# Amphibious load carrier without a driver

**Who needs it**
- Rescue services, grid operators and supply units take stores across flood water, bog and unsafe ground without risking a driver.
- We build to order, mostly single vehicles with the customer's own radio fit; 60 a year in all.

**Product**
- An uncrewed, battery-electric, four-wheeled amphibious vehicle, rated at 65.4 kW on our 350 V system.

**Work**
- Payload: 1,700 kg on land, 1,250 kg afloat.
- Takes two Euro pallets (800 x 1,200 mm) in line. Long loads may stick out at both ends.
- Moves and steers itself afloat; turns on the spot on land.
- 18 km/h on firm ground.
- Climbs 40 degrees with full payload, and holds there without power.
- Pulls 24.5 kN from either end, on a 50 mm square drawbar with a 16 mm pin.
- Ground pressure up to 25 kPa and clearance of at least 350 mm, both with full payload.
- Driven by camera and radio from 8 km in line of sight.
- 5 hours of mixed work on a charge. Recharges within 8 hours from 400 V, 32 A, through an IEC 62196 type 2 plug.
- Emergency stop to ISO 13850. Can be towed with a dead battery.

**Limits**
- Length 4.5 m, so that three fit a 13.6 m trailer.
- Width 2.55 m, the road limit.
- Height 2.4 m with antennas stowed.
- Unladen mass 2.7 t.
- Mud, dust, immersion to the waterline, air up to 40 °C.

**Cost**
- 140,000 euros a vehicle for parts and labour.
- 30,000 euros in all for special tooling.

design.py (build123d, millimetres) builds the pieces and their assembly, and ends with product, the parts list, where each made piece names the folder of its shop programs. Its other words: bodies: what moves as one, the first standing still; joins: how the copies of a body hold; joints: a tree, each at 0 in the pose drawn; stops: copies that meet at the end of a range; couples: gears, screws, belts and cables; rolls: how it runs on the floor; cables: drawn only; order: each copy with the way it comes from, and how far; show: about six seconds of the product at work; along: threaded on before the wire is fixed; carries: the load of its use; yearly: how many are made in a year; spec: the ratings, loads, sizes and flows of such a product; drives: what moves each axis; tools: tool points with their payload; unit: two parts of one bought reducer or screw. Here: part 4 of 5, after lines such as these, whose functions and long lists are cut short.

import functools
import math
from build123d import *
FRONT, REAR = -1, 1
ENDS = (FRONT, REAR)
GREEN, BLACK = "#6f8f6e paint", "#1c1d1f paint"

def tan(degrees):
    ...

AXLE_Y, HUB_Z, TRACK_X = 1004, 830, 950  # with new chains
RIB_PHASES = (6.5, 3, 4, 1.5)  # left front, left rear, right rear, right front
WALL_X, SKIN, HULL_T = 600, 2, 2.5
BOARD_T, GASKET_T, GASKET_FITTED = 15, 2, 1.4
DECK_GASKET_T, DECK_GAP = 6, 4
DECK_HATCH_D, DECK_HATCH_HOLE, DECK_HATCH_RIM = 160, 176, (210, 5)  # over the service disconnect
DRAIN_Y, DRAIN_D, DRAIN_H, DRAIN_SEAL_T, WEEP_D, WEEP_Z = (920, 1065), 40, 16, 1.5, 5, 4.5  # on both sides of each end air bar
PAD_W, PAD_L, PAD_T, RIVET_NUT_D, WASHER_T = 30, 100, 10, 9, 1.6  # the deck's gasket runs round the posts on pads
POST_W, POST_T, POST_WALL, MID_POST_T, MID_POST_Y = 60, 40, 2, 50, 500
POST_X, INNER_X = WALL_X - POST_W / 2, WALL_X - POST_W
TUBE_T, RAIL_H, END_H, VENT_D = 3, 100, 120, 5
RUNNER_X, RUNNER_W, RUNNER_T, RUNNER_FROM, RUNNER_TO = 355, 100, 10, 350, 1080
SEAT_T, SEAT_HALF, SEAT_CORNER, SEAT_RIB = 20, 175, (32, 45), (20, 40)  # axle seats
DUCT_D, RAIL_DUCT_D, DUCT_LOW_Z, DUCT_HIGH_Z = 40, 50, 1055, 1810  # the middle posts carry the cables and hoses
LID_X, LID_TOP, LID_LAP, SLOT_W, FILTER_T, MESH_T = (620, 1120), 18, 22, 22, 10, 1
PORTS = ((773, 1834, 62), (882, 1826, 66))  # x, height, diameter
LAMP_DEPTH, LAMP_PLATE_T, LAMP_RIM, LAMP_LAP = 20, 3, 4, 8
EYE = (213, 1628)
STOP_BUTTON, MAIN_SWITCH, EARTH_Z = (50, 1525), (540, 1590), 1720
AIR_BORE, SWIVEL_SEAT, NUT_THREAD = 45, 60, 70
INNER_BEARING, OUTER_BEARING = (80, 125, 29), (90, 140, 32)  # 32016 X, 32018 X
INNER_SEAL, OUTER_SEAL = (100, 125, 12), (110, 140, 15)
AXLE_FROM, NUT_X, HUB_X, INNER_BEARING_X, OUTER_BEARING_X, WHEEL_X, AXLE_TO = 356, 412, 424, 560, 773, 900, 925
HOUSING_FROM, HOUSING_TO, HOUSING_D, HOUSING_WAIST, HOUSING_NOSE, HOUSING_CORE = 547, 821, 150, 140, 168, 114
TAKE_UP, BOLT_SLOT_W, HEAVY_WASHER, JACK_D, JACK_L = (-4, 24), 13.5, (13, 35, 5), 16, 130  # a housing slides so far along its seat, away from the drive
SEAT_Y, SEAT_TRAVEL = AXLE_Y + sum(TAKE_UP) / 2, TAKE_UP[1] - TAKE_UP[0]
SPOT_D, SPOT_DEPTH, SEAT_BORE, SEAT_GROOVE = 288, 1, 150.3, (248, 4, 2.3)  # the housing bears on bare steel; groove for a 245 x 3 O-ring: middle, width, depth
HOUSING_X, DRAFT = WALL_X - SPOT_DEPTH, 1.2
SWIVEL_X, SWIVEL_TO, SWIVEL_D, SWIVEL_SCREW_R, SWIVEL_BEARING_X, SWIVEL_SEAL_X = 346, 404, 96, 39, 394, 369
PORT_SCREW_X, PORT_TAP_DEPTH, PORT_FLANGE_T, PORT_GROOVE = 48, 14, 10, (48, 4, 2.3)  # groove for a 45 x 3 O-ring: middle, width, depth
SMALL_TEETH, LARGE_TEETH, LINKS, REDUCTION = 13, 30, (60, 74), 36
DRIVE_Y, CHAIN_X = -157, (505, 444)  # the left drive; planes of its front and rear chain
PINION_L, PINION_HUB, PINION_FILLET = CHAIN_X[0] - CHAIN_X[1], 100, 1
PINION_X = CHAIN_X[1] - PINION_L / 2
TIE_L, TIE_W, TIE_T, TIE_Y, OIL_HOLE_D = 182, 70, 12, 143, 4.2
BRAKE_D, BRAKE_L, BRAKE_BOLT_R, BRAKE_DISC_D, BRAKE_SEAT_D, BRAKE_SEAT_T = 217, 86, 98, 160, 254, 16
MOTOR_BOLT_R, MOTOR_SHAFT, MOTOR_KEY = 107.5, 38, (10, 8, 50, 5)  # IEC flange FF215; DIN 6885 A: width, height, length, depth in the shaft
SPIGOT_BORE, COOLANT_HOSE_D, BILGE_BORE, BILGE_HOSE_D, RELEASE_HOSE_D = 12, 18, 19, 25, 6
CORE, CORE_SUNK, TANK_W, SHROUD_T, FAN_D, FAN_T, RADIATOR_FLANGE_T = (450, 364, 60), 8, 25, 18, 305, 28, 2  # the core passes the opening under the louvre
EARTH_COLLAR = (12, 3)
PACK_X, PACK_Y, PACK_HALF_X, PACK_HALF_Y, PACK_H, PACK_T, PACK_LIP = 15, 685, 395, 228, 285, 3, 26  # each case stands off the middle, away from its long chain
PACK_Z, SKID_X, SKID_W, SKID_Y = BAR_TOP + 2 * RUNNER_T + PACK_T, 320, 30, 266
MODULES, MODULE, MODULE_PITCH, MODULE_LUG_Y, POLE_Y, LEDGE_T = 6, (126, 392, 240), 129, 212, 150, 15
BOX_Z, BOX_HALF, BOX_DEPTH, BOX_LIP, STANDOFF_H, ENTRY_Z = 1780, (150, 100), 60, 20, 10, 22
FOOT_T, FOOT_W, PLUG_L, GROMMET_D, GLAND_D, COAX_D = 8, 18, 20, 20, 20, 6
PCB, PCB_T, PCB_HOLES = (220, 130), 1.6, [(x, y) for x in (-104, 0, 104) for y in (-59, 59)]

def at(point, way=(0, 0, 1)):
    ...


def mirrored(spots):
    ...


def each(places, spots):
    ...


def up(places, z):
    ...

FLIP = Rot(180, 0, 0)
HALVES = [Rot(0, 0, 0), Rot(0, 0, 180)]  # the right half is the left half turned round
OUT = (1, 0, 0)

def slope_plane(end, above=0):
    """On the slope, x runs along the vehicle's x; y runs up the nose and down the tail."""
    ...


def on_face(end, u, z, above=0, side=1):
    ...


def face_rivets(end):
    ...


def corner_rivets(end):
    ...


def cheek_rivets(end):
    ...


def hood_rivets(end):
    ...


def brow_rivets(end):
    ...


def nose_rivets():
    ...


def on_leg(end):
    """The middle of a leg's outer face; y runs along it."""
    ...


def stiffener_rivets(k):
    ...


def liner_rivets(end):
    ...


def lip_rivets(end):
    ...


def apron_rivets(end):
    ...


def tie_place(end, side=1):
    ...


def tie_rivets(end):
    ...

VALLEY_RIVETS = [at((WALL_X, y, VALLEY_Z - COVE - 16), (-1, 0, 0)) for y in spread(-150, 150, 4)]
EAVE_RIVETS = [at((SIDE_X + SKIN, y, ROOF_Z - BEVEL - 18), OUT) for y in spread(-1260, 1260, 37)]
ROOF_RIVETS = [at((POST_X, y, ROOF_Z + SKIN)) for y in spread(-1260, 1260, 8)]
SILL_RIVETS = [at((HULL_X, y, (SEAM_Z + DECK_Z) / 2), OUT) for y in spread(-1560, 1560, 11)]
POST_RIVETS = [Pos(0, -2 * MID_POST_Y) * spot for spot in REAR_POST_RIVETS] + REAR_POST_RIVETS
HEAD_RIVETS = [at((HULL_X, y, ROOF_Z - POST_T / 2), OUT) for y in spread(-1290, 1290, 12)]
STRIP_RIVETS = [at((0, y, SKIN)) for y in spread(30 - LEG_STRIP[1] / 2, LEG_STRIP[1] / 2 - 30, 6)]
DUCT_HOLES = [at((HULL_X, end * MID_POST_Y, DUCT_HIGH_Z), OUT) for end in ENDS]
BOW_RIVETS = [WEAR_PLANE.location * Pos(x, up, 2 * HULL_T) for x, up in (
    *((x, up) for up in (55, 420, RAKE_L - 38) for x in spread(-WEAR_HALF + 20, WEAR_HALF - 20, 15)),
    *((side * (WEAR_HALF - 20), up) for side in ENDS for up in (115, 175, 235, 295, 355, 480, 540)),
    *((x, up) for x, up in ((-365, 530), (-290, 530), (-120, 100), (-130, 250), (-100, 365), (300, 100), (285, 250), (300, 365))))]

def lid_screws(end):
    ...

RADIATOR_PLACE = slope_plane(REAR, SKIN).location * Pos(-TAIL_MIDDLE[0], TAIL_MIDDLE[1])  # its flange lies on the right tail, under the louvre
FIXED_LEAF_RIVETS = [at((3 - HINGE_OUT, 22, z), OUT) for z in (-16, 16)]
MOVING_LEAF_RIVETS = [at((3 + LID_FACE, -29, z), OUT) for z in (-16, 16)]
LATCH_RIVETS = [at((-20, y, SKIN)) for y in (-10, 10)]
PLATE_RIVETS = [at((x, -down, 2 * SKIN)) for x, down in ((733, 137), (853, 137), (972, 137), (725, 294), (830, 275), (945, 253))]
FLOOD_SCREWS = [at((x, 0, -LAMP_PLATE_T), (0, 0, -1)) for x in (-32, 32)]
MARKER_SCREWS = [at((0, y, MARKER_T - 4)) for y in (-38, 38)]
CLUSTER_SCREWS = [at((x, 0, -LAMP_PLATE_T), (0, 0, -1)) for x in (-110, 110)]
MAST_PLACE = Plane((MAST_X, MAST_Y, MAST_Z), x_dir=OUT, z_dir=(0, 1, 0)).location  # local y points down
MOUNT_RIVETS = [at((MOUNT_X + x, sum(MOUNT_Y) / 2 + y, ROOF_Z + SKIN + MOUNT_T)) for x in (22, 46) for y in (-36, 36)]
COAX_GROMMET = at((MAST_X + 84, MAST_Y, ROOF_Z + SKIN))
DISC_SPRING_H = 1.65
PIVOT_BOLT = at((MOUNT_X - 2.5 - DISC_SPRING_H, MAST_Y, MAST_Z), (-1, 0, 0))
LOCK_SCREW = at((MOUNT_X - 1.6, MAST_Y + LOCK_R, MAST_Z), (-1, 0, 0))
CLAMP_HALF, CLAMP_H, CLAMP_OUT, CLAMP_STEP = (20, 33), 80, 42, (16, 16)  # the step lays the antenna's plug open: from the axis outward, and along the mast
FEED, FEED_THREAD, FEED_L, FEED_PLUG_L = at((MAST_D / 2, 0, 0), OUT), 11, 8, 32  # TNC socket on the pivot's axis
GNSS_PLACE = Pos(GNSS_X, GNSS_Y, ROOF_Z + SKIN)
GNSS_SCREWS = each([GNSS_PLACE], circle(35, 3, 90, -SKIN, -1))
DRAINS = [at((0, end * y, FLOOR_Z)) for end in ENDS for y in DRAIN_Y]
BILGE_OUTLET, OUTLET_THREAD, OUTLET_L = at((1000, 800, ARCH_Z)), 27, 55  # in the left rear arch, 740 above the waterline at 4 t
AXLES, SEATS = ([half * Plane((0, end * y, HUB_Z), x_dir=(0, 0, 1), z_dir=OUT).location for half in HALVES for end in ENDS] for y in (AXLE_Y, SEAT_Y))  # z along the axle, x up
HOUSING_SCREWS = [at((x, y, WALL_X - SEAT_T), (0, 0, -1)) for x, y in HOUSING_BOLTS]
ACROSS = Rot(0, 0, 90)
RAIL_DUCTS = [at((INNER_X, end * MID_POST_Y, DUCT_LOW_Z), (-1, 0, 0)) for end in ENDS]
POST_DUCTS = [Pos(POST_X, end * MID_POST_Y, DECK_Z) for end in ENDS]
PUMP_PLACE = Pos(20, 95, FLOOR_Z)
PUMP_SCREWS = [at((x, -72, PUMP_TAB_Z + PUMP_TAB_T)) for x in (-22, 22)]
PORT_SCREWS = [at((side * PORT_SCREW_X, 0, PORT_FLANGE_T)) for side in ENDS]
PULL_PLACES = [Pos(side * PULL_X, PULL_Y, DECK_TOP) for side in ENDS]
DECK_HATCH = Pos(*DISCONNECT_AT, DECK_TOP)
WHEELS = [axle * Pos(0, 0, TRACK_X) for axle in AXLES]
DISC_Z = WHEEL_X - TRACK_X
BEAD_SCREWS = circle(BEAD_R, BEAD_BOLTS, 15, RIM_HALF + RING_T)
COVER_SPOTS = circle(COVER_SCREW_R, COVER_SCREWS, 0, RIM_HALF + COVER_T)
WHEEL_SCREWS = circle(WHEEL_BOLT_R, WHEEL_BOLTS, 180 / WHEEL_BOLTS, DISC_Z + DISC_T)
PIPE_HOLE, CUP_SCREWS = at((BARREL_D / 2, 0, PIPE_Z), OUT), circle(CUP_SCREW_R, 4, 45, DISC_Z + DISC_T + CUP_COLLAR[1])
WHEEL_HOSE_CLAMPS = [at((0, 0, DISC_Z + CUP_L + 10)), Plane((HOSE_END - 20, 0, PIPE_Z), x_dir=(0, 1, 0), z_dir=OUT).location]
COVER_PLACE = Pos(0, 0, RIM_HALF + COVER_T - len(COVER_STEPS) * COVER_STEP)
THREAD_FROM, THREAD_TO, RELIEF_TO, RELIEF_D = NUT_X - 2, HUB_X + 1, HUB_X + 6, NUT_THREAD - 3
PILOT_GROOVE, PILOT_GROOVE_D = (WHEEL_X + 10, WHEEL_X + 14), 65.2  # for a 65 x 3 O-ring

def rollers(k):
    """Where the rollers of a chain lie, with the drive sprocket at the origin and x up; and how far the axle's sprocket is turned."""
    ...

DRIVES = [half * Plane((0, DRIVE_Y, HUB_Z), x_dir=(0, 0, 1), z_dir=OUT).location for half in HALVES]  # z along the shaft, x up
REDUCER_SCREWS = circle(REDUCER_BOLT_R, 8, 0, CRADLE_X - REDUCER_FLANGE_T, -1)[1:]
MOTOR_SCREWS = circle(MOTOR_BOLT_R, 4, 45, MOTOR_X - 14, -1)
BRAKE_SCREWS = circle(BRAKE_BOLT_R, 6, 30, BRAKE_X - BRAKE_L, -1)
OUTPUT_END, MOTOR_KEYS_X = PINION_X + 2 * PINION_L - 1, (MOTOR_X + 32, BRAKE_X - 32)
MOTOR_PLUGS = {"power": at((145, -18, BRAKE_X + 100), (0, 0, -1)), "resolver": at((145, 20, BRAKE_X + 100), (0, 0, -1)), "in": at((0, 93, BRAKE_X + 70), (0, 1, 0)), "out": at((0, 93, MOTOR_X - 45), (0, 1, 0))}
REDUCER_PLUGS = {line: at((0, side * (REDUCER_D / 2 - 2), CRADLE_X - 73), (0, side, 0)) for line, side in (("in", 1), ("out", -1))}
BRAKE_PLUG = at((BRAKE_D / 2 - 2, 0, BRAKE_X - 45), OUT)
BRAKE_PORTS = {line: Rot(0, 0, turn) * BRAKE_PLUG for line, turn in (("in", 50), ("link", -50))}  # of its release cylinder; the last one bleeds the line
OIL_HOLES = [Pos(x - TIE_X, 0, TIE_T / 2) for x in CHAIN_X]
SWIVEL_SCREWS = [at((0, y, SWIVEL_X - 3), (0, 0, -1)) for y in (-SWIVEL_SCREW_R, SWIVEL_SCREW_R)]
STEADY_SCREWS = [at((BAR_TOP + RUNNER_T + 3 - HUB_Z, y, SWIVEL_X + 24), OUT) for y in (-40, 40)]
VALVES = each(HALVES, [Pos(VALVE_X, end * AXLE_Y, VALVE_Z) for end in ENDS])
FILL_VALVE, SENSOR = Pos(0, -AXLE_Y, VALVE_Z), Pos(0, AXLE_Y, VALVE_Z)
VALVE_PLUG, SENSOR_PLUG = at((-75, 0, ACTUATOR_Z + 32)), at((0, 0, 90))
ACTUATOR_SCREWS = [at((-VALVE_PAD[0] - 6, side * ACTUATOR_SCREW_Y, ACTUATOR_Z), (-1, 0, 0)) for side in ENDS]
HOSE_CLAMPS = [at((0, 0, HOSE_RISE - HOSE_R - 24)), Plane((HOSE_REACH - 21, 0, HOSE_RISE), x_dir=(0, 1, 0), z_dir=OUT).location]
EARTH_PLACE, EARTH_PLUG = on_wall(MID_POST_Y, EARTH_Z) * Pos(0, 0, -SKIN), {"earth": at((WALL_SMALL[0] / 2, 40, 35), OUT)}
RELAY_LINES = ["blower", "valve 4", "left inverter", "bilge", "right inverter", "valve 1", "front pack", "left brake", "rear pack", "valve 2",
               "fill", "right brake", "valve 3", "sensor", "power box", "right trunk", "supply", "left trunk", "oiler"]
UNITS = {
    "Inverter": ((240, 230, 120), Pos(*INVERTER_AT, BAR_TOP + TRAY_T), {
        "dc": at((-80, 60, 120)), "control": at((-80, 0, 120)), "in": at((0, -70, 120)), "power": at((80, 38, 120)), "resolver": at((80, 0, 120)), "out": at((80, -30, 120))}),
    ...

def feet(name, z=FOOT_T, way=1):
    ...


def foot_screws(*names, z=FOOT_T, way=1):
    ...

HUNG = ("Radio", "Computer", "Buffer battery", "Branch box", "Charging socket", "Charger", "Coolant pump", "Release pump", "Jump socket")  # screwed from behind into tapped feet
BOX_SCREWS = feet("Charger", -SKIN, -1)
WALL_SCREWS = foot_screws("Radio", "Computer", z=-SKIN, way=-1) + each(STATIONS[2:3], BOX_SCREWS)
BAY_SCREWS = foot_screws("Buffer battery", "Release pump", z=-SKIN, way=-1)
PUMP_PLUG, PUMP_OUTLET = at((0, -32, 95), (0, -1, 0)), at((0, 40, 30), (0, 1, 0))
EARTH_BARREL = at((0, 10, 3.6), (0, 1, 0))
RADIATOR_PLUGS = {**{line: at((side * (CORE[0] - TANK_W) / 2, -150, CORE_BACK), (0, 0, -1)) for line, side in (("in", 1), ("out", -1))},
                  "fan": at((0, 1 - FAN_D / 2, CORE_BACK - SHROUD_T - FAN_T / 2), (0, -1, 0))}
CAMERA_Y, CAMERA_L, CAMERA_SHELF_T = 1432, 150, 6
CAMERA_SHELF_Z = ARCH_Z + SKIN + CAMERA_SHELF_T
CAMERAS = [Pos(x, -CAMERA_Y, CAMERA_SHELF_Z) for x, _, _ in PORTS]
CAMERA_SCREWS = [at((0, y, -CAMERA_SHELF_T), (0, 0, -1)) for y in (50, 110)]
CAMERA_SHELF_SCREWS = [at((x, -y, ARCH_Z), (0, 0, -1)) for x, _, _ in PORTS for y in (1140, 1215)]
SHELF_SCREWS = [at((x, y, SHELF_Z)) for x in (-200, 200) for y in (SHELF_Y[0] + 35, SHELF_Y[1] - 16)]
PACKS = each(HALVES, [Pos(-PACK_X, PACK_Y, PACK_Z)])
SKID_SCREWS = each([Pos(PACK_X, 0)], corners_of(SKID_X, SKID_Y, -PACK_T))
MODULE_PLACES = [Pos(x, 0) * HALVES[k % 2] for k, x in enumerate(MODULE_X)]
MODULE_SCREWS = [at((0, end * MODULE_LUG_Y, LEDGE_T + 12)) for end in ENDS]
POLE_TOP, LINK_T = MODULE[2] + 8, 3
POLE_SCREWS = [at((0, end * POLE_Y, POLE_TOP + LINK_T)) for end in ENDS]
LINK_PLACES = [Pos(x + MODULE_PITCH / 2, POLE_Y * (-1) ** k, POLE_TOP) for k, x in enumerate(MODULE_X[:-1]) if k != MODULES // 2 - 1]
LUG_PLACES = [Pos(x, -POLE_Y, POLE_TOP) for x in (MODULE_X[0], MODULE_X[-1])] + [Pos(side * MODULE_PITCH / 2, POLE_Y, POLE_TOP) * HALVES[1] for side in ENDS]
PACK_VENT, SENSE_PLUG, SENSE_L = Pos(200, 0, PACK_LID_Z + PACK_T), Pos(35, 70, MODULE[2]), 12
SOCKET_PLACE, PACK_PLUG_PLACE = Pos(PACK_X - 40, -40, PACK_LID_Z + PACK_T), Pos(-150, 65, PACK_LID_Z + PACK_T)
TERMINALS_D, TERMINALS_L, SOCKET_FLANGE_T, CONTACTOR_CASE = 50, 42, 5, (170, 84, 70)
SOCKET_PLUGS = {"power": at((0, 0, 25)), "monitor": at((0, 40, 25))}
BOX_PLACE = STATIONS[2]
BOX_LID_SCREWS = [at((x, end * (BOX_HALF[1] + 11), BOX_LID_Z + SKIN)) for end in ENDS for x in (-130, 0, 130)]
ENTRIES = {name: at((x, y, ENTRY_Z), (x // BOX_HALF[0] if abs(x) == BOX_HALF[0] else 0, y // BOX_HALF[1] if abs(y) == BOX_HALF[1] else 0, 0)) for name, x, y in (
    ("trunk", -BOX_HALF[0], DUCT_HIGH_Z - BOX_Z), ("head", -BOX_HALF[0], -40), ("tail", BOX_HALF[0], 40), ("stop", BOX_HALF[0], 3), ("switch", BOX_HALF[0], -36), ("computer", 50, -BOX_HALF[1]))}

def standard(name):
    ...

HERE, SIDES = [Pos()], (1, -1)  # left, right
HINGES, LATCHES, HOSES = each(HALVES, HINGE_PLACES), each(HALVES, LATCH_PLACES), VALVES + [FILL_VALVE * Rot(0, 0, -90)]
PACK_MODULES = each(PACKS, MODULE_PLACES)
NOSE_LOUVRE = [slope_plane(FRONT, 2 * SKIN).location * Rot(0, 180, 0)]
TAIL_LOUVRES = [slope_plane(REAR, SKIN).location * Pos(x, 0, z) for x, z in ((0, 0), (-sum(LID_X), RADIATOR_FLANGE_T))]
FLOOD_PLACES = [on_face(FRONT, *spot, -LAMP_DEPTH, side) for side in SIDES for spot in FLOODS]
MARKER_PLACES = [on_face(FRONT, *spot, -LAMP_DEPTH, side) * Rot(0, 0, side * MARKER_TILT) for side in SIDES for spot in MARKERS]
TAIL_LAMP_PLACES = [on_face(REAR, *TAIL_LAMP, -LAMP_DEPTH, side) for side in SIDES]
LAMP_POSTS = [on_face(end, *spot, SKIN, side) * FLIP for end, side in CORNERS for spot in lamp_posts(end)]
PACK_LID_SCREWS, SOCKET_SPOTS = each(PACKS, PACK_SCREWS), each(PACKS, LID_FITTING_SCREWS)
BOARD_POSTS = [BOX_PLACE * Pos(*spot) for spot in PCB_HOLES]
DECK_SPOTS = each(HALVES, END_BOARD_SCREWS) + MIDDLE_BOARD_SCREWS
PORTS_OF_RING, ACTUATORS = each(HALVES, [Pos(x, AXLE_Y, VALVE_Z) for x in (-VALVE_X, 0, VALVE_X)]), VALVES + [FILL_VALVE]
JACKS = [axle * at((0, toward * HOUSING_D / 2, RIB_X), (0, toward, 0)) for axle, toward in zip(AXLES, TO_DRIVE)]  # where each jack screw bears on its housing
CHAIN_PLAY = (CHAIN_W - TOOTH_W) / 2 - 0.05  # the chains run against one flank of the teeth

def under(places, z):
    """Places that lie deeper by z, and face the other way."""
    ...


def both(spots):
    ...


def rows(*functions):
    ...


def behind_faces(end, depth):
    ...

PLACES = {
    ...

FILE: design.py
    "Inner wall": HALVES, "Upper stiffener": HALVES, "Lower stiffener": HALVES, "Leg strip": each(HALVES, [on_leg(end) for end in ENDS]),
    "Flap tie": [tie_place(end, side) for side in SIDES for end in ENDS], "Bay floor": HALVES, "Side lid": HALVES, "Lid gasket": HALVES, "Hinge leaf": HINGES, "Hinge wing": HINGES, "Latch body": LATCHES, "Latch cam": LATCHES,
    "Nose louvre": NOSE_LOUVRE, "Nose filter": up(NOSE_LOUVRE, SKIN), "Tail louvre": TAIL_LOUVRES, "Tail filter": up(TAIL_LOUVRES[:1], -FILTER_T),
    "Camera lid": [slope_plane(FRONT, SKIN).location], "Camera plate": [slope_plane(FRONT, SKIN).location], "Thermal camera": CAMERAS[:1], "Zoom camera": CAMERAS[1:],
    "Headlamp surround": behind_faces(FRONT, LAMP_DEPTH / 2), "Headlamp plate": behind_faces(FRONT, LAMP_DEPTH + LAMP_PLATE_T / 2),
    "Tail lamp surround": behind_faces(REAR, LAMP_DEPTH / 2), "Tail lamp plate": behind_faces(REAR, LAMP_DEPTH + LAMP_PLATE_T / 2),
    "Flood lamp": FLOOD_PLACES, "Marker lamp": MARKER_PLACES, "Tail lamp": TAIL_LAMP_PLACES,
    "Driving camera": [on_face(FRONT, *EYE, -LAMP_DEPTH, side) for side in SIDES],
    "Stop button": [on_face(REAR, *STOP_BUTTON, SKIN)], "Main switch": [on_face(REAR, *MAIN_SWITCH, SKIN)], "Stop nut": [on_face(REAR, *spot) * FLIP for spot in (STOP_BUTTON, MAIN_SWITCH)],
    "Antenna clamp": [MAST_PLACE], "Antenna": [MAST_PLACE], "Antenna base": [MAST_PLACE], "Antenna plug": [MAST_PLACE * FEED],
    "Pivot spring": up([PIVOT_BOLT], -DISC_SPRING_H), "Satellite antenna": [GNSS_PLACE],
    "End deck": HALVES[1:], "Hatch ring": [DECK_HATCH], "Hatch lid": [DECK_HATCH], "End deck gasket": HALVES, "Deck pull": each(HALVES, PULL_PLACES),

    "Tyre": [wheel * Rot(0, 0, phase) for wheel, phase in zip(WHEELS, RIB_PHASES)], "Rim barrel": WHEELS, "Wheel disc": WHEELS, "Air pipe": WHEELS, "Hub cup": up(WHEELS, DISC_Z),
    "Wheel hose": WHEELS, "Wheel hose clamp": each(WHEELS, WHEEL_HOSE_CLAMPS),
    "Rim flange": each(WHEELS, [Pos(), FLIP]), "Bead ring": each(WHEELS, [Pos(), FLIP]), "Wheel cover": each(WHEELS, [COVER_PLACE]),
    "Axle": AXLES, "Axle flange": up(AXLES, WHEEL_X), "Bearing housing": AXLES, "Housing washer": each(AXLES, HOUSING_SCREWS),
    "Inner cone": up(AXLES, INNER_BEARING_X), "Inner cup": up(AXLES, INNER_BEARING_X), "Inner seal": up(AXLES, HOUSING_FROM),
    "Outer cone": under(AXLES, -OUTER_BEARING_X - OUTER_BEARING[2]), "Outer cup": under(AXLES, -OUTER_BEARING_X - OUTER_BEARING[2]), "Outer seal": up(AXLES, HOUSING_TO - OUTER_SEAL[2]),
    "Sprocket hub": up(AXLES, HUB_X), "Lock nut": up(AXLES, NUT_X),
    "Axle sprocket": [axle * Pos(0, 0, CHAIN_X[k % 2]) * Rot(0, 0, rollers(k % 2)[1]) for k, axle in enumerate(AXLES)],
    "Short chain": up(DRIVES, CHAIN_X[0] + CHAIN_PLAY), "Long chain": up(DRIVES, CHAIN_X[1] + CHAIN_PLAY),
    "Drive sprocket": each(DRIVES, [Pos(0, 0, x) for x in CHAIN_X]), "End washer": up(DRIVES, PINION_X + 2 * PINION_L),
    "Motor key": each(DRIVES, [Pos(MOTOR_SHAFT / 2 - MOTOR_KEY[3], 0, x) for x in MOTOR_KEYS_X]),
    **dict.fromkeys(("Reducer", "Reducer input", "Reducer output", "Motor", "Motor rotor", "Brake", "Brake disc"), DRIVES),
    "Swivel": AXLES, "Swivel steady": AXLES, "Swivel seal": up(AXLES, SWIVEL_SEAL_X), "Swivel inner ring": up(AXLES, SWIVEL_BEARING_X), "Swivel outer ring": up(AXLES, SWIVEL_BEARING_X),
    "Tyre valve": VALVES, "Fill valve": [FILL_VALVE], "Valve actuator": ACTUATORS, "Pressure sensor": [SENSOR], "Elbow hose": HOSES, "Hose clamp": each(HOSES, HOSE_CLAMPS),

    **{name: [place] for name, (_, place, _) in UNITS.items()}, "Inverter": each(HALVES, [UNITS["Inverter"][1]]),
    "Bilge pump": [PUMP_PLACE], "Bilge outlet": [BILGE_OUTLET], "Outlet nut": up([BILGE_OUTLET], SKIN), "Radiator": [RADIATOR_PLACE],
    "Pack tray": PACKS, "Pack end": each(PACKS, HALVES), "Pack rim": PACKS, "Pack lid": PACKS, "Pack gasket": PACKS, "Pack socket": each(PACKS, [SOCKET_PLACE]),
    "Pack disconnect": each(PACKS, [PACK_PLUG_PLACE]), "Pack plug": each(PACKS, [PACK_PLUG_PLACE]),
    "Pack vent": each(PACKS, [PACK_VENT]), "Vent nut": under(each(PACKS, [PACK_VENT]), PACK_T),
    "Pack ledge": each(PACKS, [Pos(0, end * MODULE_LUG_Y, LEDGE_T / 2) for end in ENDS]),
    "Pack skid": each(PACKS, [Pos(PACK_X + side * SKID_X, 0, -PACK_T - RUNNER_T / 2) for side in SIDES]),
    "Module": PACK_MODULES, "Busbar": each(PACKS, LINK_PLACES), "Cable lug": each(PACKS, LUG_PLACES),
    "Control box": [BOX_PLACE], "Control lid": [BOX_PLACE], "Control gasket": [BOX_PLACE], "Control board": up([BOX_PLACE], SKIN + STANDOFF_H),
    "Wall grommet": each(HALVES, DUCT_HOLES), "Rail grommet": each(HALVES, RAIL_DUCTS), "Post grommet": under(each(HALVES, POST_DUCTS), TUBE_T), "Grommet": [COAX_GROMMET],
    "Cable gland": each([BOX_PLACE], ENTRIES.values()), "Gland nut": under(each([BOX_PLACE], ENTRIES.values()), SKIN),
    "Earth stud": each(HALVES, [EARTH_PLACE]), "Earth lug": each(HALVES, [EARTH_PLACE * Pos(0, 0, EARTH_COLLAR[1]) * ACROSS]),
}

# Rivets in hollow sections and closed rooms are sealed blind rivets, and sealant lies wherever aluminium laps steel and in the seams between hoods and faces
# The frame's rivet holes, and those of sides and arches, are drilled after welding, through the skins that are clamped on them
# Screws of M10 and more are of class 10.9, and those in tapped holes have threadlocker, but for the jack and lock screws
FASTENERS = {
    "Bow rivet": ("RIVET 5x5", BOW_RIVETS),
    "Sill rivet": ("RIVET 4x5", each(HALVES, SILL_RIVETS)),
    "Post rivet": ("RIVET 4x4", each(HALVES, POST_RIVETS)),
    "Head rivet": ("RIVET 4x4", each(HALVES, HEAD_RIVETS)),
    "Stiffener rivet": ("RIVET 4x4", each(HALVES, stiffener_rivets(0) + stiffener_rivets(1))),
    "Strip rivet": ("RIVET 4x4", each(PLACES["Leg strip"], STRIP_RIVETS)),
    "Arch rivet": ("RIVET 4x4", rows(liner_rivets) + both(VALLEY_RIVETS)),
    "Roof rivet": ("RIVET 4x4", rows(brow_rivets, hood_rivets) + both(ROOF_RIVETS + EAVE_RIVETS + nose_rivets())),
    "Face rivet": ("RIVET 4x4", rows(face_rivets, corner_rivets, cheek_rivets)),
    "Flap rivet": ("RIVET 6x7", rows(lip_rivets, apron_rivets, tie_rivets)),
    "Plate rivet": ("RIVET 4x4", each(PLACES["Camera lid"], PLATE_RIVETS)),
    "Mount rivet": ("RIVET 6x10", MOUNT_RIVETS),
    "Leaf rivet": ("RIVET 4x5", each(HINGES, FIXED_LEAF_RIVETS)),
    "Wing rivet": ("RIVET 4x5", each(HINGES, MOVING_LEAF_RIVETS)),
    "Latch rivet": ("RIVET 4x4", each(LATCHES, LATCH_RIVETS)),
    "Louvre screw": ("ISO7380 M5x8", rows(lid_screws)[:-len(lid_screws(REAR))]),
    "Louvre nut": ("CLINCH M5", under(rows(lid_screws), 2 * SKIN)),
    "Lamp post": ("STANDOFF M4x22", LAMP_POSTS),
    "Lamp plate screw": ("ISO7380 M4x10", up(LAMP_POSTS, SKIN + LAMP_DEPTH + LAMP_PLATE_T)),
    "Lamp screw": ("ISO7380 M4x10", each(FLOOD_PLACES, FLOOD_SCREWS) + each(TAIL_LAMP_PLACES, CLUSTER_SCREWS)),
    "Marker screw": ("ISO7045 M3x16", each(MARKER_PLACES, MARKER_SCREWS)),
    "Camera nut": ("ISO4035 M12", under(PLACES["Driving camera"], LAMP_PLATE_T)),
    "Camera screw": ("ISO7380 M6x16", each(CAMERAS, CAMERA_SCREWS)),
    "Camera shelf screw": ("ISO7380 M6x8", CAMERA_SHELF_SCREWS),
    "Satellite screw": ("ISO7380 M5x10", GNSS_SCREWS),
    "Pivot bolt": ("ISO4017 M12x25", [PIVOT_BOLT]),
    "Pivot washer": ("ISO7089 M12", up([PIVOT_BOLT], -2.5 - DISC_SPRING_H)),
    "Lock screw": ("ISO4017 M8x20", [LOCK_SCREW]),
    "Lock washer": ("ISO7089 M8", up([LOCK_SCREW], -1.6)),
    "Antenna screw": ("ISO4026 M8x10", [MAST_PLACE * at((0, -CLAMP_H / 2, 8), (0, -1, 0))]),
    "Deck washer": ("ISO7089 M6", DECK_SPOTS),
    "Deck screw": ("ISO7380 M6x30", up(DECK_SPOTS, WASHER_T)),

    "Drain plug": ("ISO4017 M16x20", under(DRAINS, HULL_T + DRAIN_SEAL_T)),
    "Bead bolt": ("ISO4017 M8x16", each(PLACES["Bead ring"], BEAD_SCREWS)),
    "Cover screw": ("ISO7380 M5x12", each(WHEELS, COVER_SPOTS)),
    "Wheel washer": ("ISO7089 M16", each(WHEELS, WHEEL_SCREWS)),
    "Wheel bolt": ("ISO4017 M16x45", up(each(WHEELS, WHEEL_SCREWS), 3)),
    "Cup screw": ("ISO4762 M6x20", each(WHEELS, CUP_SCREWS)),
    "Pilot ring": ("ORING 65x3", up(AXLES, sum(PILOT_GROOVE) / 2)),
    "Housing ring": ("ORING 245x3", up(SEATS, HOUSING_X - SEAT_GROOVE[2] / 2)),
    "Housing bolt": ("ISO4762 M12x45", up(PLACES["Housing washer"], HEAVY_WASHER[2])),
    "End bolt": ("ISO4017 M16x35", up(PLACES["End washer"], 8)),
    "Reducer bolt": ("ISO4762 M12x30", each(DRIVES, REDUCER_SCREWS)),
    "Motor bolt": ("ISO4762 M12x30", each(DRIVES, MOTOR_SCREWS)),
    "Brake bolt": ("ISO4762 M8x100", each(DRIVES, BRAKE_SCREWS)),
    "Jack screw": (f"ISO4017 M{JACK_D}x{JACK_L}", up(JACKS, JACK_L)),
    "Jack nut": (f"ISO4035 M{JACK_D}", up(JACKS, SEAT_HALF - SEAT_Y + AXLE_Y - HOUSING_D / 2)),
    "Port seal": ("ORING 45x3", up(PORTS_OF_RING, PORT_GROOVE[2] / 2)),
    "Port screw": ("ISO4762 M8x20", each(PORTS_OF_RING, PORT_SCREWS)),
    "Actuator screw": ("ISO4762 M5x16", each(ACTUATORS, ACTUATOR_SCREWS)),
    "Swivel screw": ("ISO7380 M6x12", each(AXLES, SWIVEL_SCREWS)),
    "Steady washer": ("ISO7089 M6", each(SEATS, STEADY_SCREWS)),
    "Steady screw": ("ISO4762 M6x14", up(each(SEATS, STEADY_SCREWS), WASHER_T)),
    "Shelf screw": ("ISO4762 M6x12", each(HALVES, SHELF_SCREWS)),
    "Foot screw": ("ISO4762 M6x14", each(HALVES, foot_screws("Inverter")) + foot_screws("Power box", "Converter", "Relay box", "Blower", "Chain oiler")),
    "Pump screw": ("ISO4762 M6x16", each([PUMP_PLACE], PUMP_SCREWS)),
    "Wall screw": ("ISO7380 M6x10", each(HALVES, WALL_SCREWS)),
    "Earth nut": ("ISO7040 M6", up(PLACES["Earth lug"], 1)),
    "Bay screw": ("ISO7380 M6x10", each(HALVES, BAY_SCREWS)),
    "Radiator screw": ("ISO7380 M5x10", up(mirrored(lid_screws(REAR)), RADIATOR_FLANGE_T)),
    "Skid screw": ("ISO4762 M10x20", each(PACKS, SKID_SCREWS)),
    "Module screw": ("ISO4762 M8x25", each(PACK_MODULES, MODULE_SCREWS)),
    "Pole screw": ("ISO4762 M8x16", each(PACK_MODULES, POLE_SCREWS)),
    "Pack screw": ("ISO7380 M5x12", PACK_LID_SCREWS),
    "Socket screw": ("ISO7380 M5x12", SOCKET_SPOTS),
    "Socket nut": ("CLINCH M5", under(SOCKET_SPOTS, SOCKET_FLANGE_T + PACK_T)),
    "Box nut": ("CLINCH M6", under(each([BOX_PLACE], BOX_SCREWS), 2 * SKIN)),
    "Board post": ("STANDOFF M3x12", BOARD_POSTS),
    "Board screw": ("ISO7045 M3x8", up(BOARD_POSTS, SKIN + STANDOFF_H + PCB_T)),
    "Box lid screw": ("ISO7380 M4x8", each([BOX_PLACE], BOX_LID_SCREWS)),
    "Box lid nut": ("CLINCH M4", under(each([BOX_PLACE], BOX_LID_SCREWS), 2 * SKIN + GASKET_FITTED)),
}
PLACES.update({name: places for name, (_, places) in FASTENERS.items()})


def placed(name, part=None):
    part = part or standard(FASTENERS[name][0])
    return [place * part for place in PLACES.get(name, HERE)]


# ---- Cables and hoses
ORANGE, GREY, EARTH, HOSE = "#e06a10 plastic", "black rubber", "#8fb020 plastic", "#27496d rubber"
LANES, HOSE_LANE, OIL_LANE, VIDEO_LANE, ARCH_LANE = (1020, 1031, 1042, DUCT_LOW_Z), 965, 1063.5, 1070, 1785
LUG_END = Pos(0, 45, 7)
LEAD_Y, HOSE_Y, VIDEO_Y = MID_POST_Y - 9, MID_POST_Y + 7, 6 - MID_POST_Y  # side by side in the posts


def tip(place, length=PLUG_L):
    return place * Pos(0, 0, length)


def plug(name, line, k=0):
    return tip(PLACES[name][k] * UNITS[name][2][line])


def entry(line):
    """Where a lead that passes a gland of the control box meets its plug on the board."""
    inside = BOX_HALF[0] - PCB[0] / 2 if abs(ENTRIES[line].position.X) == BOX_HALF[0] else BOX_HALF[1] - PCB[1] / 2
    return tip(BOX_PLACE * ENTRIES[line], -inside)


def lead(d, finish, start, end, *moves, last="hull"):
    """From plug to plug. A move sets coordinates of the next corner: a number, or None for that of the end."""
    points = [start.position]
    for move in moves:
        here = dict(zip("xyz", points[-1]))
        points.append(move if isinstance(move, Vector) else Vector(*(here[a] if a not in move else b if move[a] is None else move[a] for a, b in zip("xyz", end.position))))
    points.append(end.position)
    ways = [(b - a).normalized() for a, b in zip(points, points[1:])]
    through = [(points[0], ways[0])]
    for corner, before, after in zip(points[1:], ways, ways[1:]):
        if (turn := before.get_angle(after)) > 0.1:
            reach = 3.3 * d * max(tan(turn / 2), 0.5)
            through += [(corner - before * reach, before), (corner + after * reach, after)]
    through.append((points[-1], ways[-1]))
    return {"d": d, "finish": finish, "through": [[last if k == len(through) - 1 else "hull", [round(v, 2) for v in p], [round(v, 4) for v in w]] for k, (p, w) in enumerate(through)]}


def twin(d, finish, start, end, *moves, gap=1, across=OUT):
    """Plus and minus, side by side. They leave along x, and arrive along "across"."""
    return [lead(d, finish, Pos(by, 0, 0) * start, Pos(Vector(across) * by) * end, *moves) for by in (-(d + gap) / 2, (d + gap) / 2)]


def to_x(value=None):
    return {"x": value}


def to_y(value=None):
    return {"y": value}


def to_z(value=None):
    return {"z": value}


def ahead(place, length):
    return tip(place, length).position


def up_the_post(side, where):
    return [to_y(where), to_x(side * POST_X), to_z(DUCT_HIGH_Z)]


def hose_post(end):
    """The two corners of a coolant hose in a right post; it leans, to make room for its bends."""
    return [Vector(-POST_X, end * HOSE_Y, DUCT_LOW_Z - 9), Vector(12 - POST_X, end * HOSE_Y, DUCT_HIGH_Z + 5)]


def motor_plug(line, k):
    return tip(DRIVES[k] * MOTOR_PLUGS[line])


def relay_lead(line, end):
    lane = LANES[RELAY_LINES.index(line) // 5]
    return lead(7, GREY, plug("Relay box", line), end, to_z(lane), to_y(end.position.Y - 70), to_x() | to_y())


def lamp_leads(side, source, *moves):
    """One lead to the inner flood lamp, and links on from lamp to lamp."""
    k = SIDES.index(side)
    lamps = [place * FLIP for place in FLOOD_PLACES[2 * k:2 * k + 2] + MARKER_PLACES[3 * k:3 * k + 3]]
    ends = [[Pos(side * shift, 0, 0) * tip(lamp, 14) for shift in (-2.6, 2.6)] for lamp in lamps]
    dip = (ahead(ends[0][1], 16) + ahead(ends[1][0], 16)) / 2 - Vector(0, 0, 30)
    return [lead(6, GREY, source, ends[0][0], *moves, to_x(side * 672) | to_y(-450) | to_z(ARCH_LANE), to_y(-1300), to_y(-1560) | to_z(1640), ahead(ends[0][0], 25)),
            *(lead(4, GREY, a[1], b[0], ahead(a[1], 16), *[dip][:a is ends[0]], ahead(b[0], 16)) for a, b in zip(ends, ends[1:]))]


def video_leads():
    """That of the right driving camera crosses the hull by way of both front posts."""
    left, right = (tip(place * FLIP, 14) for place in PLACES["Driving camera"])
    nose = lambda side, end: [to_x(side * 692) | to_y(-1300) | to_z(ARCH_LANE), to_y(-1540) | to_z(1680), ahead(end, 40)]
    post, high = POST_X - 12, DUCT_HIGH_Z + 12
    return [lead(5, GREY, plug("Computer", "left eye"), left, to_x(715), to_y(235), to_z(ARCH_LANE), to_y(-250), to_x(692) | to_y(-450), *nose(1, left)),
            lead(5, GREY, plug("Computer", "right eye"), right, to_x(745), to_z(high), to_y(VIDEO_Y), to_x(post), to_z(VIDEO_LANE), to_x(-post), to_z(high),
                 to_x(-630), to_x(-660) | to_z(1850), to_y(-600), *nose(-1, right))]


def terminal(place, along_x, along_y):
    """Where a lead from a module meets a fitting of the lid."""
    return Pos(place.position.X + along_x * TERMINALS_D / 2, place.position.Y + along_y * TERMINALS_D / 2, POLE_TOP + LUG_END.position.Z)


def traction_leads():
    box, sockets = lambda line: plug("Power box", line), [tip(place * SOCKET_PLUGS["power"]) for place in PLACES["Pack socket"]]
    leads = [*twin(14, ORANGE, box("rear"), sockets[0], to_y()), *twin(14, ORANGE, box("front"), sockets[1], to_y()),
             *twin(10, ORANGE, box("left"), plug("Inverter", "dc"), to_y()), *twin(10, ORANGE, box("right"), plug("Inverter", "dc", 1), to_y(), to_x(), across=(0, 1, 0)),
             lead(8, ORANGE, box("converter"), plug("Converter", "in"), to_x()),
             lead(12, ORANGE, box("charger"), plug("Charger", "dc"), to_y(900), to_y(700) | to_z(DUCT_LOW_Z), to_y(LEAD_Y), to_x(-POST_X), to_z(), to_x()),
             lead(16, GREY, plug("Charging socket", "lead"), plug("Charger", "mains"), to_y(-335), to_x() | to_z()),
             *(lead(5, EARTH, plug(name, "earth"), tip(lug * EARTH_BARREL, 14), to_y(side * 290), to_y(side * 400) | to_z(), to_x() | to_y(side * 450))
               for name, lug, side in zip(("Computer", "Charging socket"), PLACES["Earth lug"], SIDES))]
    for k, pack in enumerate(PACKS):
        leads += [lead(20, ORANGE, plug("Inverter", "power", k), motor_plug("power", k), to_z()), lead(8, GREY, plug("Inverter", "resolver", k), motor_plug("resolver", k), to_z())]
        for lug, side in zip(LUG_PLACES, ENDS):
            leads.append(lead(12, ORANGE, pack * lug * LUG_END, pack * terminal(SOCKET_PLACE, side, 0), to_y()))
        leads += [lead(12, ORANGE, pack * LUG_PLACES[2] * LUG_END, pack * terminal(PACK_PLUG_PLACE, 1, 0), to_y()),
                  lead(12, ORANGE, pack * LUG_PLACES[3] * LUG_END, pack * terminal(PACK_PLUG_PLACE, 0, -1), to_y(pack.position.Y), to_x())]
        for module in MODULE_PLACES:
            sense, monitor = tip(module * SENSE_PLUG, SENSE_L), Vector(SOCKET_PLACE.position.X, SOCKET_PLACE.position.Y, PACK_H - 13)
            toward = Vector(sense.position.X - monitor.X, sense.position.Y - monitor.Y).normalized()
            leads.append(lead(4, ORANGE, pack * sense, pack * Pos(monitor + toward * (TERMINALS_D / 2)), to_z()))
    return leads


def hull_leads():
    monitors = [tip(place * SOCKET_PLUGS["monitor"]) for place in PLACES["Pack socket"]]
    relay = lambda line: plug("Relay box", line)
    return [*(relay_lead(f"{name} inverter", plug("Inverter", "control", k)) for k, name in enumerate(("left", "right"))),
            relay_lead("left brake", tip(DRIVES[0] * BRAKE_PLUG)), lead(7, GREY, relay("right brake"), tip(DRIVES[1] * BRAKE_PLUG), to_z(LANES[2]), to_y(), to_x(130), to_z(982), to_x()),
            *(relay_lead(f"valve {k + 1}", tip(place * VALVE_PLUG)) for k, place in enumerate(VALVES)),
            relay_lead("fill", tip(FILL_VALVE * VALVE_PLUG)), relay_lead("sensor", tip(SENSOR * SENSOR_PLUG)),
            lead(7, GREY, relay("bilge"), tip(PUMP_PLACE * PUMP_PLUG), to_z(LANES[0]), to_y(-70), to_x() | to_y(0), to_z()),
            lead(6, GREY, relay("rear pack"), monitors[0], to_z(LANES[1]), to_y(), to_x(65), to_z(970), to_x()),
            lead(6, GREY, relay("front pack"), monitors[1], to_z(LANES[1]), to_y(monitors[1].position.Y + 30), to_x() | to_y()),
            lead(7, GREY, relay("power box"), plug("Power box", "control"), to_z(LANES[RELAY_LINES.index("power box") // 5]), to_y(1100), to_y() | to_z()),
            lead(11, GREY, relay("blower"), plug("Blower", "supply"), to_z(LANES[0]), to_x() | to_y()),
            lead(6, GREY, relay("oiler"), plug("Chain oiler", "lead"), to_z(1000), to_y(-1410), to_x(), to_y()),
            *twin(8, GREY, relay("supply"), plug("Converter", "out"), to_z(LANES[3]), to_y(1070), to_x() | to_y(), gap=2),
            lead(12, GREY, relay("left trunk"), entry("trunk"), to_z(DUCT_LOW_Z), *up_the_post(1, -MID_POST_Y), to_x(655), to_x() | to_y(-250)),
            lead(12, GREY, relay("right trunk"), plug("Branch box", "trunk"), to_z(DUCT_LOW_Z), *up_the_post(-1, -LEAD_Y), to_x(-725), to_y(), to_z())]


def bay_leads():
    computer, branch = lambda line: plug("Computer", line), lambda line: plug("Branch box", line)
    cameras = [tip(place * at((0, CAMERA_L, height - CAMERA_SHELF_Z), (0, 1, 0))) for place, (_, height, _) in zip(CAMERAS, PORTS)]
    tails, button = [tip(place * FLIP, 14) for place in TAIL_LAMP_PLACES], tip(PLACES["Stop button"][0] * FLIP, 36)
    fan, poles = tip(RADIATOR_PLACE * RADIATOR_PLUGS["fan"]), [Pos(x, 0, 0) * tip(PLACES["Main switch"][0] * FLIP, 44) for x in (-5.5, 5.5)]
    return [*(lead(6, GREY, computer(line), end, to_x(), to_z()) for line, end in zip(("thermal", "zoom"), cameras)),
            lead(6, GREY, computer("satellite"), tip(GNSS_PLACE, -14), to_x(), to_z(1890), to_y()),
            lead(6, GREY, computer("radio"), plug("Radio", "data"), to_x(735), to_y() | to_z()),
            lead(6, GREY, computer("board"), entry("computer"), to_x(710), to_y() | to_z(1530), to_z(1630), to_x()),
            lead(8, GREY, plug("Buffer battery", "lead"), poles[1], to_z(ARCH_LANE), to_x(1100) | to_y(450), to_y(1250), ahead(poles[1], 35)),
            lead(8, GREY, entry("switch"), poles[0], to_y(300), to_x(725) | to_y(450) | to_z(ARCH_LANE), to_y(1250), ahead(poles[0], 55)),
            lead(COAX_D, GREY, plug("Radio", "coax"), tip(MAST_PLACE * FEED, FEED_PLUG_L), to_x(COAX_GROMMET.position.X), to_z(1860), to_y(), to_z(), last="antenna"),
            lead(6, GREY, entry("tail"), tails[0], to_y(300), to_x(690) | to_y(450) | to_z(ARCH_LANE), to_y(1280), ahead(tails[0], 40)),
            lead(6, GREY, entry("stop"), button, to_y(300), to_x(655) | to_y(450), to_y(1250), ahead(button, 35)),
            *lamp_leads(1, entry("head"), to_y(-260)), *lamp_leads(-1, branch("head"), to_x(-715), to_z(ARCH_LANE), to_y(-250)), *video_leads(),
            lead(6, GREY, branch("charger"), plug("Charger", "control"), to_x(-730), to_y(275) | to_z(), to_x()),
            lead(6, GREY, branch("pilot"), plug("Charging socket", "pilot"), to_x(-740), to_y()),
            lead(8, GREY, branch("jump"), plug("Jump socket", "lead"), to_x(-990), to_x() | to_y()),
            lead(6, GREY, computer("release"), plug("Release pump", "switch"), to_x(900), to_x() | to_y()),
            lead(6, GREY, branch("tail"), tails[1], to_x(-750), to_z(ARCH_LANE), to_y(300), to_x(-640) | to_y(450), to_y(1330), to_y(ahead(tails[1], 40).Y) | to_z(), to_x()),
            lead(6, GREY, branch("pump"), plug("Coolant pump", "lead"), to_x(-790), to_z(1600), to_x() | to_y()),
            lead(6, GREY, branch("fan"), fan, to_x(-800), to_z(1905), to_y(620), to_x(-1080) | to_y(880), to_x() | to_y(1140), ahead(fan, 45))]


def hoses():
    """Coolant runs from the pump through inverter, motor and reducer of each side, and back through the radiator."""
    hot, cool = (tip(RADIATOR_PLACE * RADIATOR_PLUGS[line]) for line in ("in", "out"))
    jacket, coolant = lambda line, k: tip(DRIVES[k] * REDUCER_PLUGS[line]), functools.partial(lead, COOLANT_HOSE_D, HOSE)
    beside = lambda k: to_y(SIDES[k] * (DRIVE_Y - 190))
    return [coolant(plug("Coolant pump", "out"), plug("Inverter", "in"), to_z(DUCT_HIGH_Z + 5), to_y(-HOSE_Y), *hose_post(FRONT)[::-1], to_x(-410), to_x() | to_y(-420) | to_z(HOSE_LANE), to_y()),
            *(coolant(plug("Inverter", "out", k), motor_plug("in", k), to_z(), beside(k), to_x()) for k in range(2)),
            *(coolant(motor_plug("out", k), jacket("in", k), beside(k), to_x()) for k in range(2)),
            coolant(jacket("out", 0), plug("Inverter", "in", 1), to_y(30), to_x() | to_y(150), to_y()),
            coolant(jacket("out", 1), hot, to_y(-35), to_z(HOSE_LANE + 10), to_y(HOSE_Y - 110), to_x(-460) | to_y(HOSE_Y) | to_z(DUCT_LOW_Z - 9), *hose_post(REAR), to_x(-700), to_x(-1040) | to_y(820), to_x() | to_y(1150), ahead(hot, 60)),
            coolant(cool, plug("Coolant pump", "in"), ahead(cool, 60), to_y(1150) | to_z(1865), to_x(-720) | to_y(880), to_x(-1060) | to_y(600), to_y(300), to_x() | to_y()),
            lead(BILGE_HOSE_D, "white plastic", tip(PUMP_PLACE * PUMP_OUTLET), tip(BILGE_OUTLET, OUTLET_L), to_y(200), to_y(330) | to_z(760), to_x(385), to_z(1038), to_y(MID_POST_Y),
                 to_x(575), to_x(556) | to_z(1822), to_x(700), to_x(760) | to_y(590) | to_z(1912), to_x() | to_y())]


def oil_tubes():
    """Each drips on the upper strand of a chain, from a cradle tie."""
    return [lead(4, "clear", plug("Chain oiler", f"chain {k + 1}"), tip(tie * OIL_HOLES[k % 2], -TIE_T), to_z(OIL_LANE), to_y(), to_x()) for k, tie in enumerate(PLACES["Cradle tie"])]


def release_hoses():
    """From the hand pump down the left front post to the left brake, and on to the right one."""
    port, hose = lambda line, k: tip(DRIVES[k] * BRAKE_PORTS[line]), functools.partial(lead, RELEASE_HOSE_D, GREY)
    feed, links = port("in", 0), [port("link", k) for k in range(2)]
    return [hose(plug("Release pump", "hose"), feed, to_z(1700), to_x(780) | to_y(-LEAD_Y - 18) | to_z(DUCT_HIGH_Z - 9), to_x(POST_X + 9), to_z(DUCT_LOW_Z - 12), to_x(400), to_x(360) | to_z(980), to_x(), ahead(feed, 90)),
            hose(*links, *(ahead(link, 50) for link in links))]


# Rails. 355 V, not earthed: twelve modules in series, 185 A rated, 250 A peak. Each pack feeds the power box through its own fuse and a contactor in each pole (2 x 35 mm2); the box's
#   fuses, precharge and contactors feed both inverters (2 x 16 mm2), the converter and the charger (2 x 6 mm2). Each module has a sense lead to the monitor in its pack's socket.
#   Key off, a stop, an insulation fault or a pulled plug opens the packs' contactors, and then nothing outside the two cases is above 28 V. The box's disconnect, under the deck hatch, parts the packs.
# Mains, 3 x 400 V 32 A: socket to charger. Its earth goes to a stud of its own on the welded frame; the cases in the hull are bonded to the frame by their screws, in bare threads.
#   Pilot, proximity and lock of the socket go to the branch box, and the controller enables no drive while a plug is in. The packs' monitors limit and stop the charger over CAN.
# 24 V main rail: converter, 80 A at 27.6 V (2 x 16 mm2), 70 A with all loads on; the relay box fuses it for hull and trunks. It dies with the contactors, and no battery can feed it.
# 24 V start rail, 12 A at most, 7.5 A after a stop: fed through diodes on the control board from the main rail or from the buffer battery (one pole of the main switch, 20 A fuse in a holder).
#   It has three fused branches: controller, computer and radio; the stop loop; and a core in both trunks for the packs' monitors, the logic of the boxes and the bilge pump.
#   The main rail charges the battery through a diode and a resistor, with 1.3 A at most. The jump socket feeds the start rail through the branch box. 5 V: step-down module on the board, 1 A.
# Each motor: three phases from its inverter (3 x 16 mm2, screened), resolver and thermistor on a screened lead. Inverters, packs, power box, charger and both relay boxes: CAN from the control board.
# Stop loop: main switch, one contact of the stop button, the left trunk, the other contact, and the board's enable output, in series.
#   It feeds the coils of the contactors in the power box and, over the monitors' leads, in both packs, and that of the relay that lifts the brakes (3.5 A each, from the main rail).
# Relay box: brakes, four tyre valves, fill valve, pressure sensor, blower (38 A), bilge pump, chain oiler. Branch box: right lamps, coolant pump, fan (12.5 A), charger and socket.
# Control board: left lamps, supply and CAN for the computer, and the tilt sensor that ends a climb beyond 40 degrees. Computer: radio, thermal and zoom camera, both driving cameras and satellite antenna, powered over their leads,
#   and the pressure switch of the release pump: no drive is enabled while the brakes are lifted by hand.
# Grey leads hold all their cores in one sheath; cable ties and the clips of the small hoses are left out
CABLES = traction_leads() + hull_leads() + bay_leads() + hoses() + oil_tubes() + release_hoses()


# ---- What each piece is
def made(material, finish, *names, **words):
    return {name: {"folder": name.lower().replace(" ", "_"), "material": material, "finish": finish, **words} for name in names}


def bought(sold_as, finish, material="steel", **words):
    return {"bought": sold_as, "finish": finish, "material": material, **words}


def thread(spot, d, pitch, start, stop, male=False):
    return {"male": male, "d": d, "pitch": pitch, "from": list((spot * Pos(0, 0, -start)).position), "to": list((spot * Pos(0, 0, -stop)).position)}


def tapped(spots, d, start, stop):
    return [thread(spot, d, {4: 0.7, 5: 0.8, 6: 1, 8: 1.25, 10: 1.5, 12: 1.75, 16: 2}[d], start, stop) for spot in spots]


def left_and_right(*names):
    return [f"{side} {name}" for name in names for side in ("Left", "Right")]


def cased(name, sold_as, grams, finish="dark grey paint"):
    return {name: bought(sold_as, finish, "aluminium", grams=grams, **({"threads": tapped(feet(name), 6, 0, FOOT_T)} if name in HUNG else {}))}


STEEL, MILD, SHEET, BAR = "structural steel S355", "mild steel S235", "aluminium 5052-H32", "aluminium 6061-T6"
MOTOR = "liquid-cooled permanent-magnet motor 350 V 32.7 kW, 62 N m rated, 150 N m peak, 5400 rpm, IP67, with resolver and thermistor"
REDUCER, BRAKE = f"two-stage planetary reducer {REDUCTION}:1, 6000 N m, with water jacket and splined output", "spring-applied brake 24 V 85 W, 150 N m, with hydraulic towing release"
INNER_ROLLERS, OUTER_ROLLERS, BALLS = "tapered roller bearing 32016 X", "tapered roller bearing 32018 X", "sealed ball bearing 61812-2RS"
CHAIN, ANTENNA = "super-heavy roller chain ANSI 140H with through-hardened pins, 263 kN, 56.9 kN allowable", "omnidirectional antenna, 60 mm radome on a metal sleeve, with TNC socket"
HINGE, LATCH = "stainless torque hinge 50 mm, 6 N m, with stop", "quarter-turn latch with adjustable grip, square drive"
DECK_PLATE, SERVICE_PLUG = f"flush watertight deck plate {DECK_HATCH_D} mm with O-ring", "sealed manual service disconnect 400 V 250 A with interlock"
PAD_THREADS = tapped(ACTUATOR_SCREWS, 5, 6, 20)

PIECES = {
    **made(STEEL, GREEN, "Hull bottom", "Hull side", "Bow", "Stern", "Bow plate", "Rub strip", "Drain boss", "Side air bar", "End air bar", "Floor bearer", "Runner", "Inverter tray",
           "Cradle", "Cradle gusset", "Cradle tie", "Axle seat", "Deck rail", "Deck pad", "End member", "Deck rim", "Joist", "Middle post", "Leg", "Cheek", "Brow", "Top rail",
           "Bumper", "Bumper cap", "Bumper stay", "Tow receiver", "Tow gusset", "Lashing eye", "Stern bar", "Stern bar cap", "Stern stay", "Antenna mount",
           "Seam joist", "Bearer pad", "Seat rib", "Jack rib", "Air boss"),
    **made(MILD, GREEN, "Shelf stand"),
    **made(SHEET, GREEN, *left_and_right("roof", "nose", "tail", "nose face", "tail face", "side", "front arch", "rear arch"), "Inner wall", "Bay floor", "Side lid", "Nose louvre", "Tail louvre", "Camera lid", "Leg strip"),
    **made(SHEET, BLACK, "Flap tie", "Camera plate", "Headlamp plate", "Tail lamp plate"),
    **made("acrylic", "#101112 plastic", "Headlamp surround", "Tail lamp surround"),
    **made("rubber EPDM", "black rubber", *left_and_right("front flap", "rear flap", "nose flap", "tail flap")),
    **made("foam", "black foam", "Tail filter", "End deck gasket", "Middle deck gasket", "Pack gasket", "Control gasket", "Lid gasket"),
    **made("plywood", "#5b4238 paint", "End deck", "Hatch deck", "Middle deck"),
    **made(BAR, GREEN, "Antenna clamp", "Wheel disc", "Air pipe"),
    **made(SHEET, GREEN, "Rim barrel", "Rim flange", "Wheel cover"),
    **made(STEEL, BLACK, "Bead ring"),
    **made("alloy steel 42CrMo4", GREEN, "Axle", threads=[thread(Pos(), NUT_THREAD, 2, -THREAD_FROM, -THREAD_TO, True)]),
    **made(STEEL, GREEN, "Axle flange"),
    **made(STEEL, "blackened steel", "Sprocket hub", "End washer"),
    **made("wear steel 450 HB", "blackened steel", "Axle sprocket"),
    **made("alloy steel 42CrMo4", "steel", "Drive sprocket"),
    **made("ductile iron", GREEN, "Bearing housing"),
    **made(MILD, "zinc steel", "Swivel steady"),
    **made(BAR, "anodised aluminium", "Swivel", "Hub cup"),
    **made(BAR, "aluminium", "Pack ledge", "Pack skid", "Upper stiffener", "Lower stiffener"),
    **made(SHEET, "aluminium", "Pack tray", "Pack end", "Pack rim", "Pack lid", "Bow shelf", "Stern shelf", "Camera shelf", "Mount doubler", "Control box", "Control lid"),
    **made("copper", "copper", "Busbar"),
    **made("FR4", "#1f6b3a plastic", "Control board"),
    "Tyre": bought("tubeless low-pressure paddle tyre 1660 x 580 - 25", "#3a332f rubber", "rubber NR", grams=105000),
    "Motor": bought(MOTOR, "aluminium", "aluminium", grams=25500, threads=tapped(BRAKE_SCREWS, 8, BRAKE_L, BRAKE_L + BRAKE_SEAT_T)),
    "Motor rotor": bought(MOTOR, "steel", grams=12000),
    "Reducer": bought(REDUCER, "dark grey paint", "cast iron", grams=35000, threads=tapped(MOTOR_SCREWS, 12, 14, 29)),
    "Reducer input": bought(REDUCER, "steel", grams=2000),
    "Reducer output": bought(REDUCER, "steel", grams=17000, threads=tapped([Pos(0, 0, OUTPUT_END)], 16, 0, 34)),
    "Brake": bought(BRAKE, "zinc steel", grams=15000),
    "Brake disc": bought(BRAKE, "steel", grams=1000),
    "Short chain": bought(f"{CHAIN}, {LINKS[0]} links", "blackened steel", grams=22000),
    "Long chain": bought(f"{CHAIN}, {LINKS[1]} links", "blackened steel", grams=27100),
    "Inner cone": bought(INNER_ROLLERS, "steel", grams=850), "Inner cup": bought(INNER_ROLLERS, "steel", grams=420),
    "Outer cone": bought(OUTER_ROLLERS, "steel", grams=1170), "Outer cup": bought(OUTER_ROLLERS, "steel", grams=580),
    "Swivel inner ring": bought(BALLS, "steel", grams=50), "Swivel outer ring": bought(BALLS, "steel", grams=55),
    "Inner seal": bought("shaft seal NBR 100 x 125 x 12", "black rubber", "rubber NBR"),
    "Outer seal": bought("cassette seal NBR 110 x 140 x 15", "black rubber", "rubber NBR"),
    "Swivel seal": bought("shaft seal NBR 60 x 75 x 8", "black rubber", "rubber NBR"),
    "Lock nut": bought("self-locking bearing nut KMK 14, M70 x 2", "steel", threads=[thread(Pos(), NUT_THREAD, 2, 0, NUT_X - HUB_X)]),

    "Motor key": bought("parallel key DIN 6885 A {} x {} x {}".format(*MOTOR_KEY), "steel"),
    "Pivot spring": bought("disc spring DIN 2093 A 25, 2900 N", "blackened steel", "spring steel"),
    "Drain seal": bought("bonded sealing washer M16", "zinc steel"),
    "Housing washer": bought("hardened heavy washer DIN 6340 M12", "blackened steel"),
    "Rivet nut": bought("knurled closed-end rivet nut M6 with a 4 mm spacer head", "zinc steel", threads=tapped(HERE, 6, -DECK_GAP, 16)),
    "Deck spacer": bought("spacer 13 x 6.4 x 4", "zinc steel"),
    "Elbow hose": bought("EPDM elbow hose 90 degrees, 50 mm bore", "black rubber", "rubber EPDM"),
    "Wheel hose": bought("EPDM elbow hose 90 degrees, 38 mm bore, with one long leg", "black rubber", "rubber EPDM"),
    "Wheel hose clamp": bought("stainless worm-drive hose clip 32-50", "stainless steel", "stainless steel 304", flexible=True),
    "Hose clamp": bought("stainless worm-drive hose clip 50-70", "stainless steel", "stainless steel 304", flexible=True),
    "Tyre valve": bought("flanged shut-off valve DN32 with a pad for its actuator", "aluminium", "aluminium", grams=1000, threads=PAD_THREADS),
    "Fill valve": bought("flanged fill and vent valve DN32 with check and relief valve and a pad for its actuator", "aluminium", "aluminium", grams=1300, threads=PAD_THREADS),
    "Valve actuator": bought("valve actuator 24 V 8 W", "black plastic", "PA6", grams=450),
    "Pressure sensor": bought("flanged pressure sensor 0-50 kPa, 24 V, 4-20 mA", "stainless steel", "stainless steel 304", grams=800),
    **cased("Inverter", "liquid-cooled traction inverter 350 V, 100 A rated, 250 A peak, CAN, IP67", 7000, "aluminium"),
    **cased("Power box", "high-voltage box 400 V 500 A, IP67, with fuses, contactors, precharge, insulation monitor and service disconnect", 12000),
    **cased("Converter", "DC/DC converter 350 V to 27.6 V, 2.2 kW, IP67", 3000, "aluminium"),
    **cased("Relay box", "CAN fuse and relay box 24 V 100 A with two separate supply bars", 2500, "black plastic"),
    **cased("Blower", "side-channel blower 24 V 900 W with inlet filter", 11000, "aluminium"),
    **cased("Chain oiler", "metering chain oiler 24 V 12 W with a 1.5 l tank, level switch and four outlets", 2400, "white plastic"),
    **cased("Radio", "encrypted mesh radio 24 V 30 W", 1200),
    **cased("Computer", "sealed vehicle computer with Ethernet switch 24 V 40 W", 1500),
    **cased("Buffer battery", "AGM battery 24 V 9 Ah with fuse", 5400, "black plastic"),
    **cased("Branch box", "CAN fuse and relay box 24 V 30 A with two separate supply bars", 900, "black plastic"),
    **cased("Charging socket", "IEC 62196 type 2 charging inlet 400 V 32 A with plug lock and pilot circuit, in its sealed box", 1300, "black plastic"),
    **cased("Charger", "sealed on-board charger 350 V 15 kW with outside fan, fuses and CAN", 12000, "aluminium"),
    **cased("Coolant pump", "coolant pump 24 V 80 W with sealed expansion vessel", 3500, "white plastic"),
    **cased("Release pump", "hydraulic hand pump for brake release, with tank, dump valve and pressure switch", 1800, "#c0281e paint"),
    **cased("Jump socket", "slave socket 24 V with cap, 20 A fuse and blocking diode, in its sealed box", 700, "black plastic"),
    "Radiator": bought(f"aluminium radiator {CORE[0]} x {CORE[1]} x {CORE[2]} with flange, filler cap, shroud and brushless {FAN_D} mm fan 24 V 300 W, 550 Pa, 0.8 m3/s", "black paint", "aluminium", grams=9000),
    "Nose filter": bought("woven stainless mesh, 2.5 mm, 70% open, cut to size", "black paint", "stainless steel 304", grams=130),
    "Bilge pump": bought("automatic bilge pump 24 V 60 W", "white plastic", "ABS", grams=700),
    "Bilge outlet": bought("skin fitting M27 x 2 for a 19 mm hose", "black plastic", "PA6", threads=[thread(Pos(), OUTLET_THREAD, 2, 0, -25, True)]),
    "Outlet nut": bought("skin fitting nut M27 x 2", "black plastic", "PA6", threads=[thread(Pos(), OUTLET_THREAD, 2, 0, -10)]),
    "Module": bought("lithium-ion module 8S 29.6 V 6.5 kWh with protection, balancing, thermistors and sense socket", "#3c5a86 plastic", "aluminium", grams=26000, threads=tapped(POLE_SCREWS, 8, LINK_T, 19)),
    "Cable lug": bought("copper cable lug 35 mm2, M8", "copper", "copper"),
    "Earth lug": bought("tinned ring terminal 6 mm2, M6", "copper", "copper"),
    "Earth stud": bought("earthing weld stud M6 with collar", "zinc steel", threads=[thread(Pos(), 6, 1, -EARTH_COLLAR[1], -EARTH_COLLAR[1] - 12, True)]),
    "Pack vent": bought("battery vent M20 x 1.5 with membrane and burst disc", "black plastic", "PA6", threads=[thread(Pos(), GLAND_D, 1.5, 0, 10, True)]),
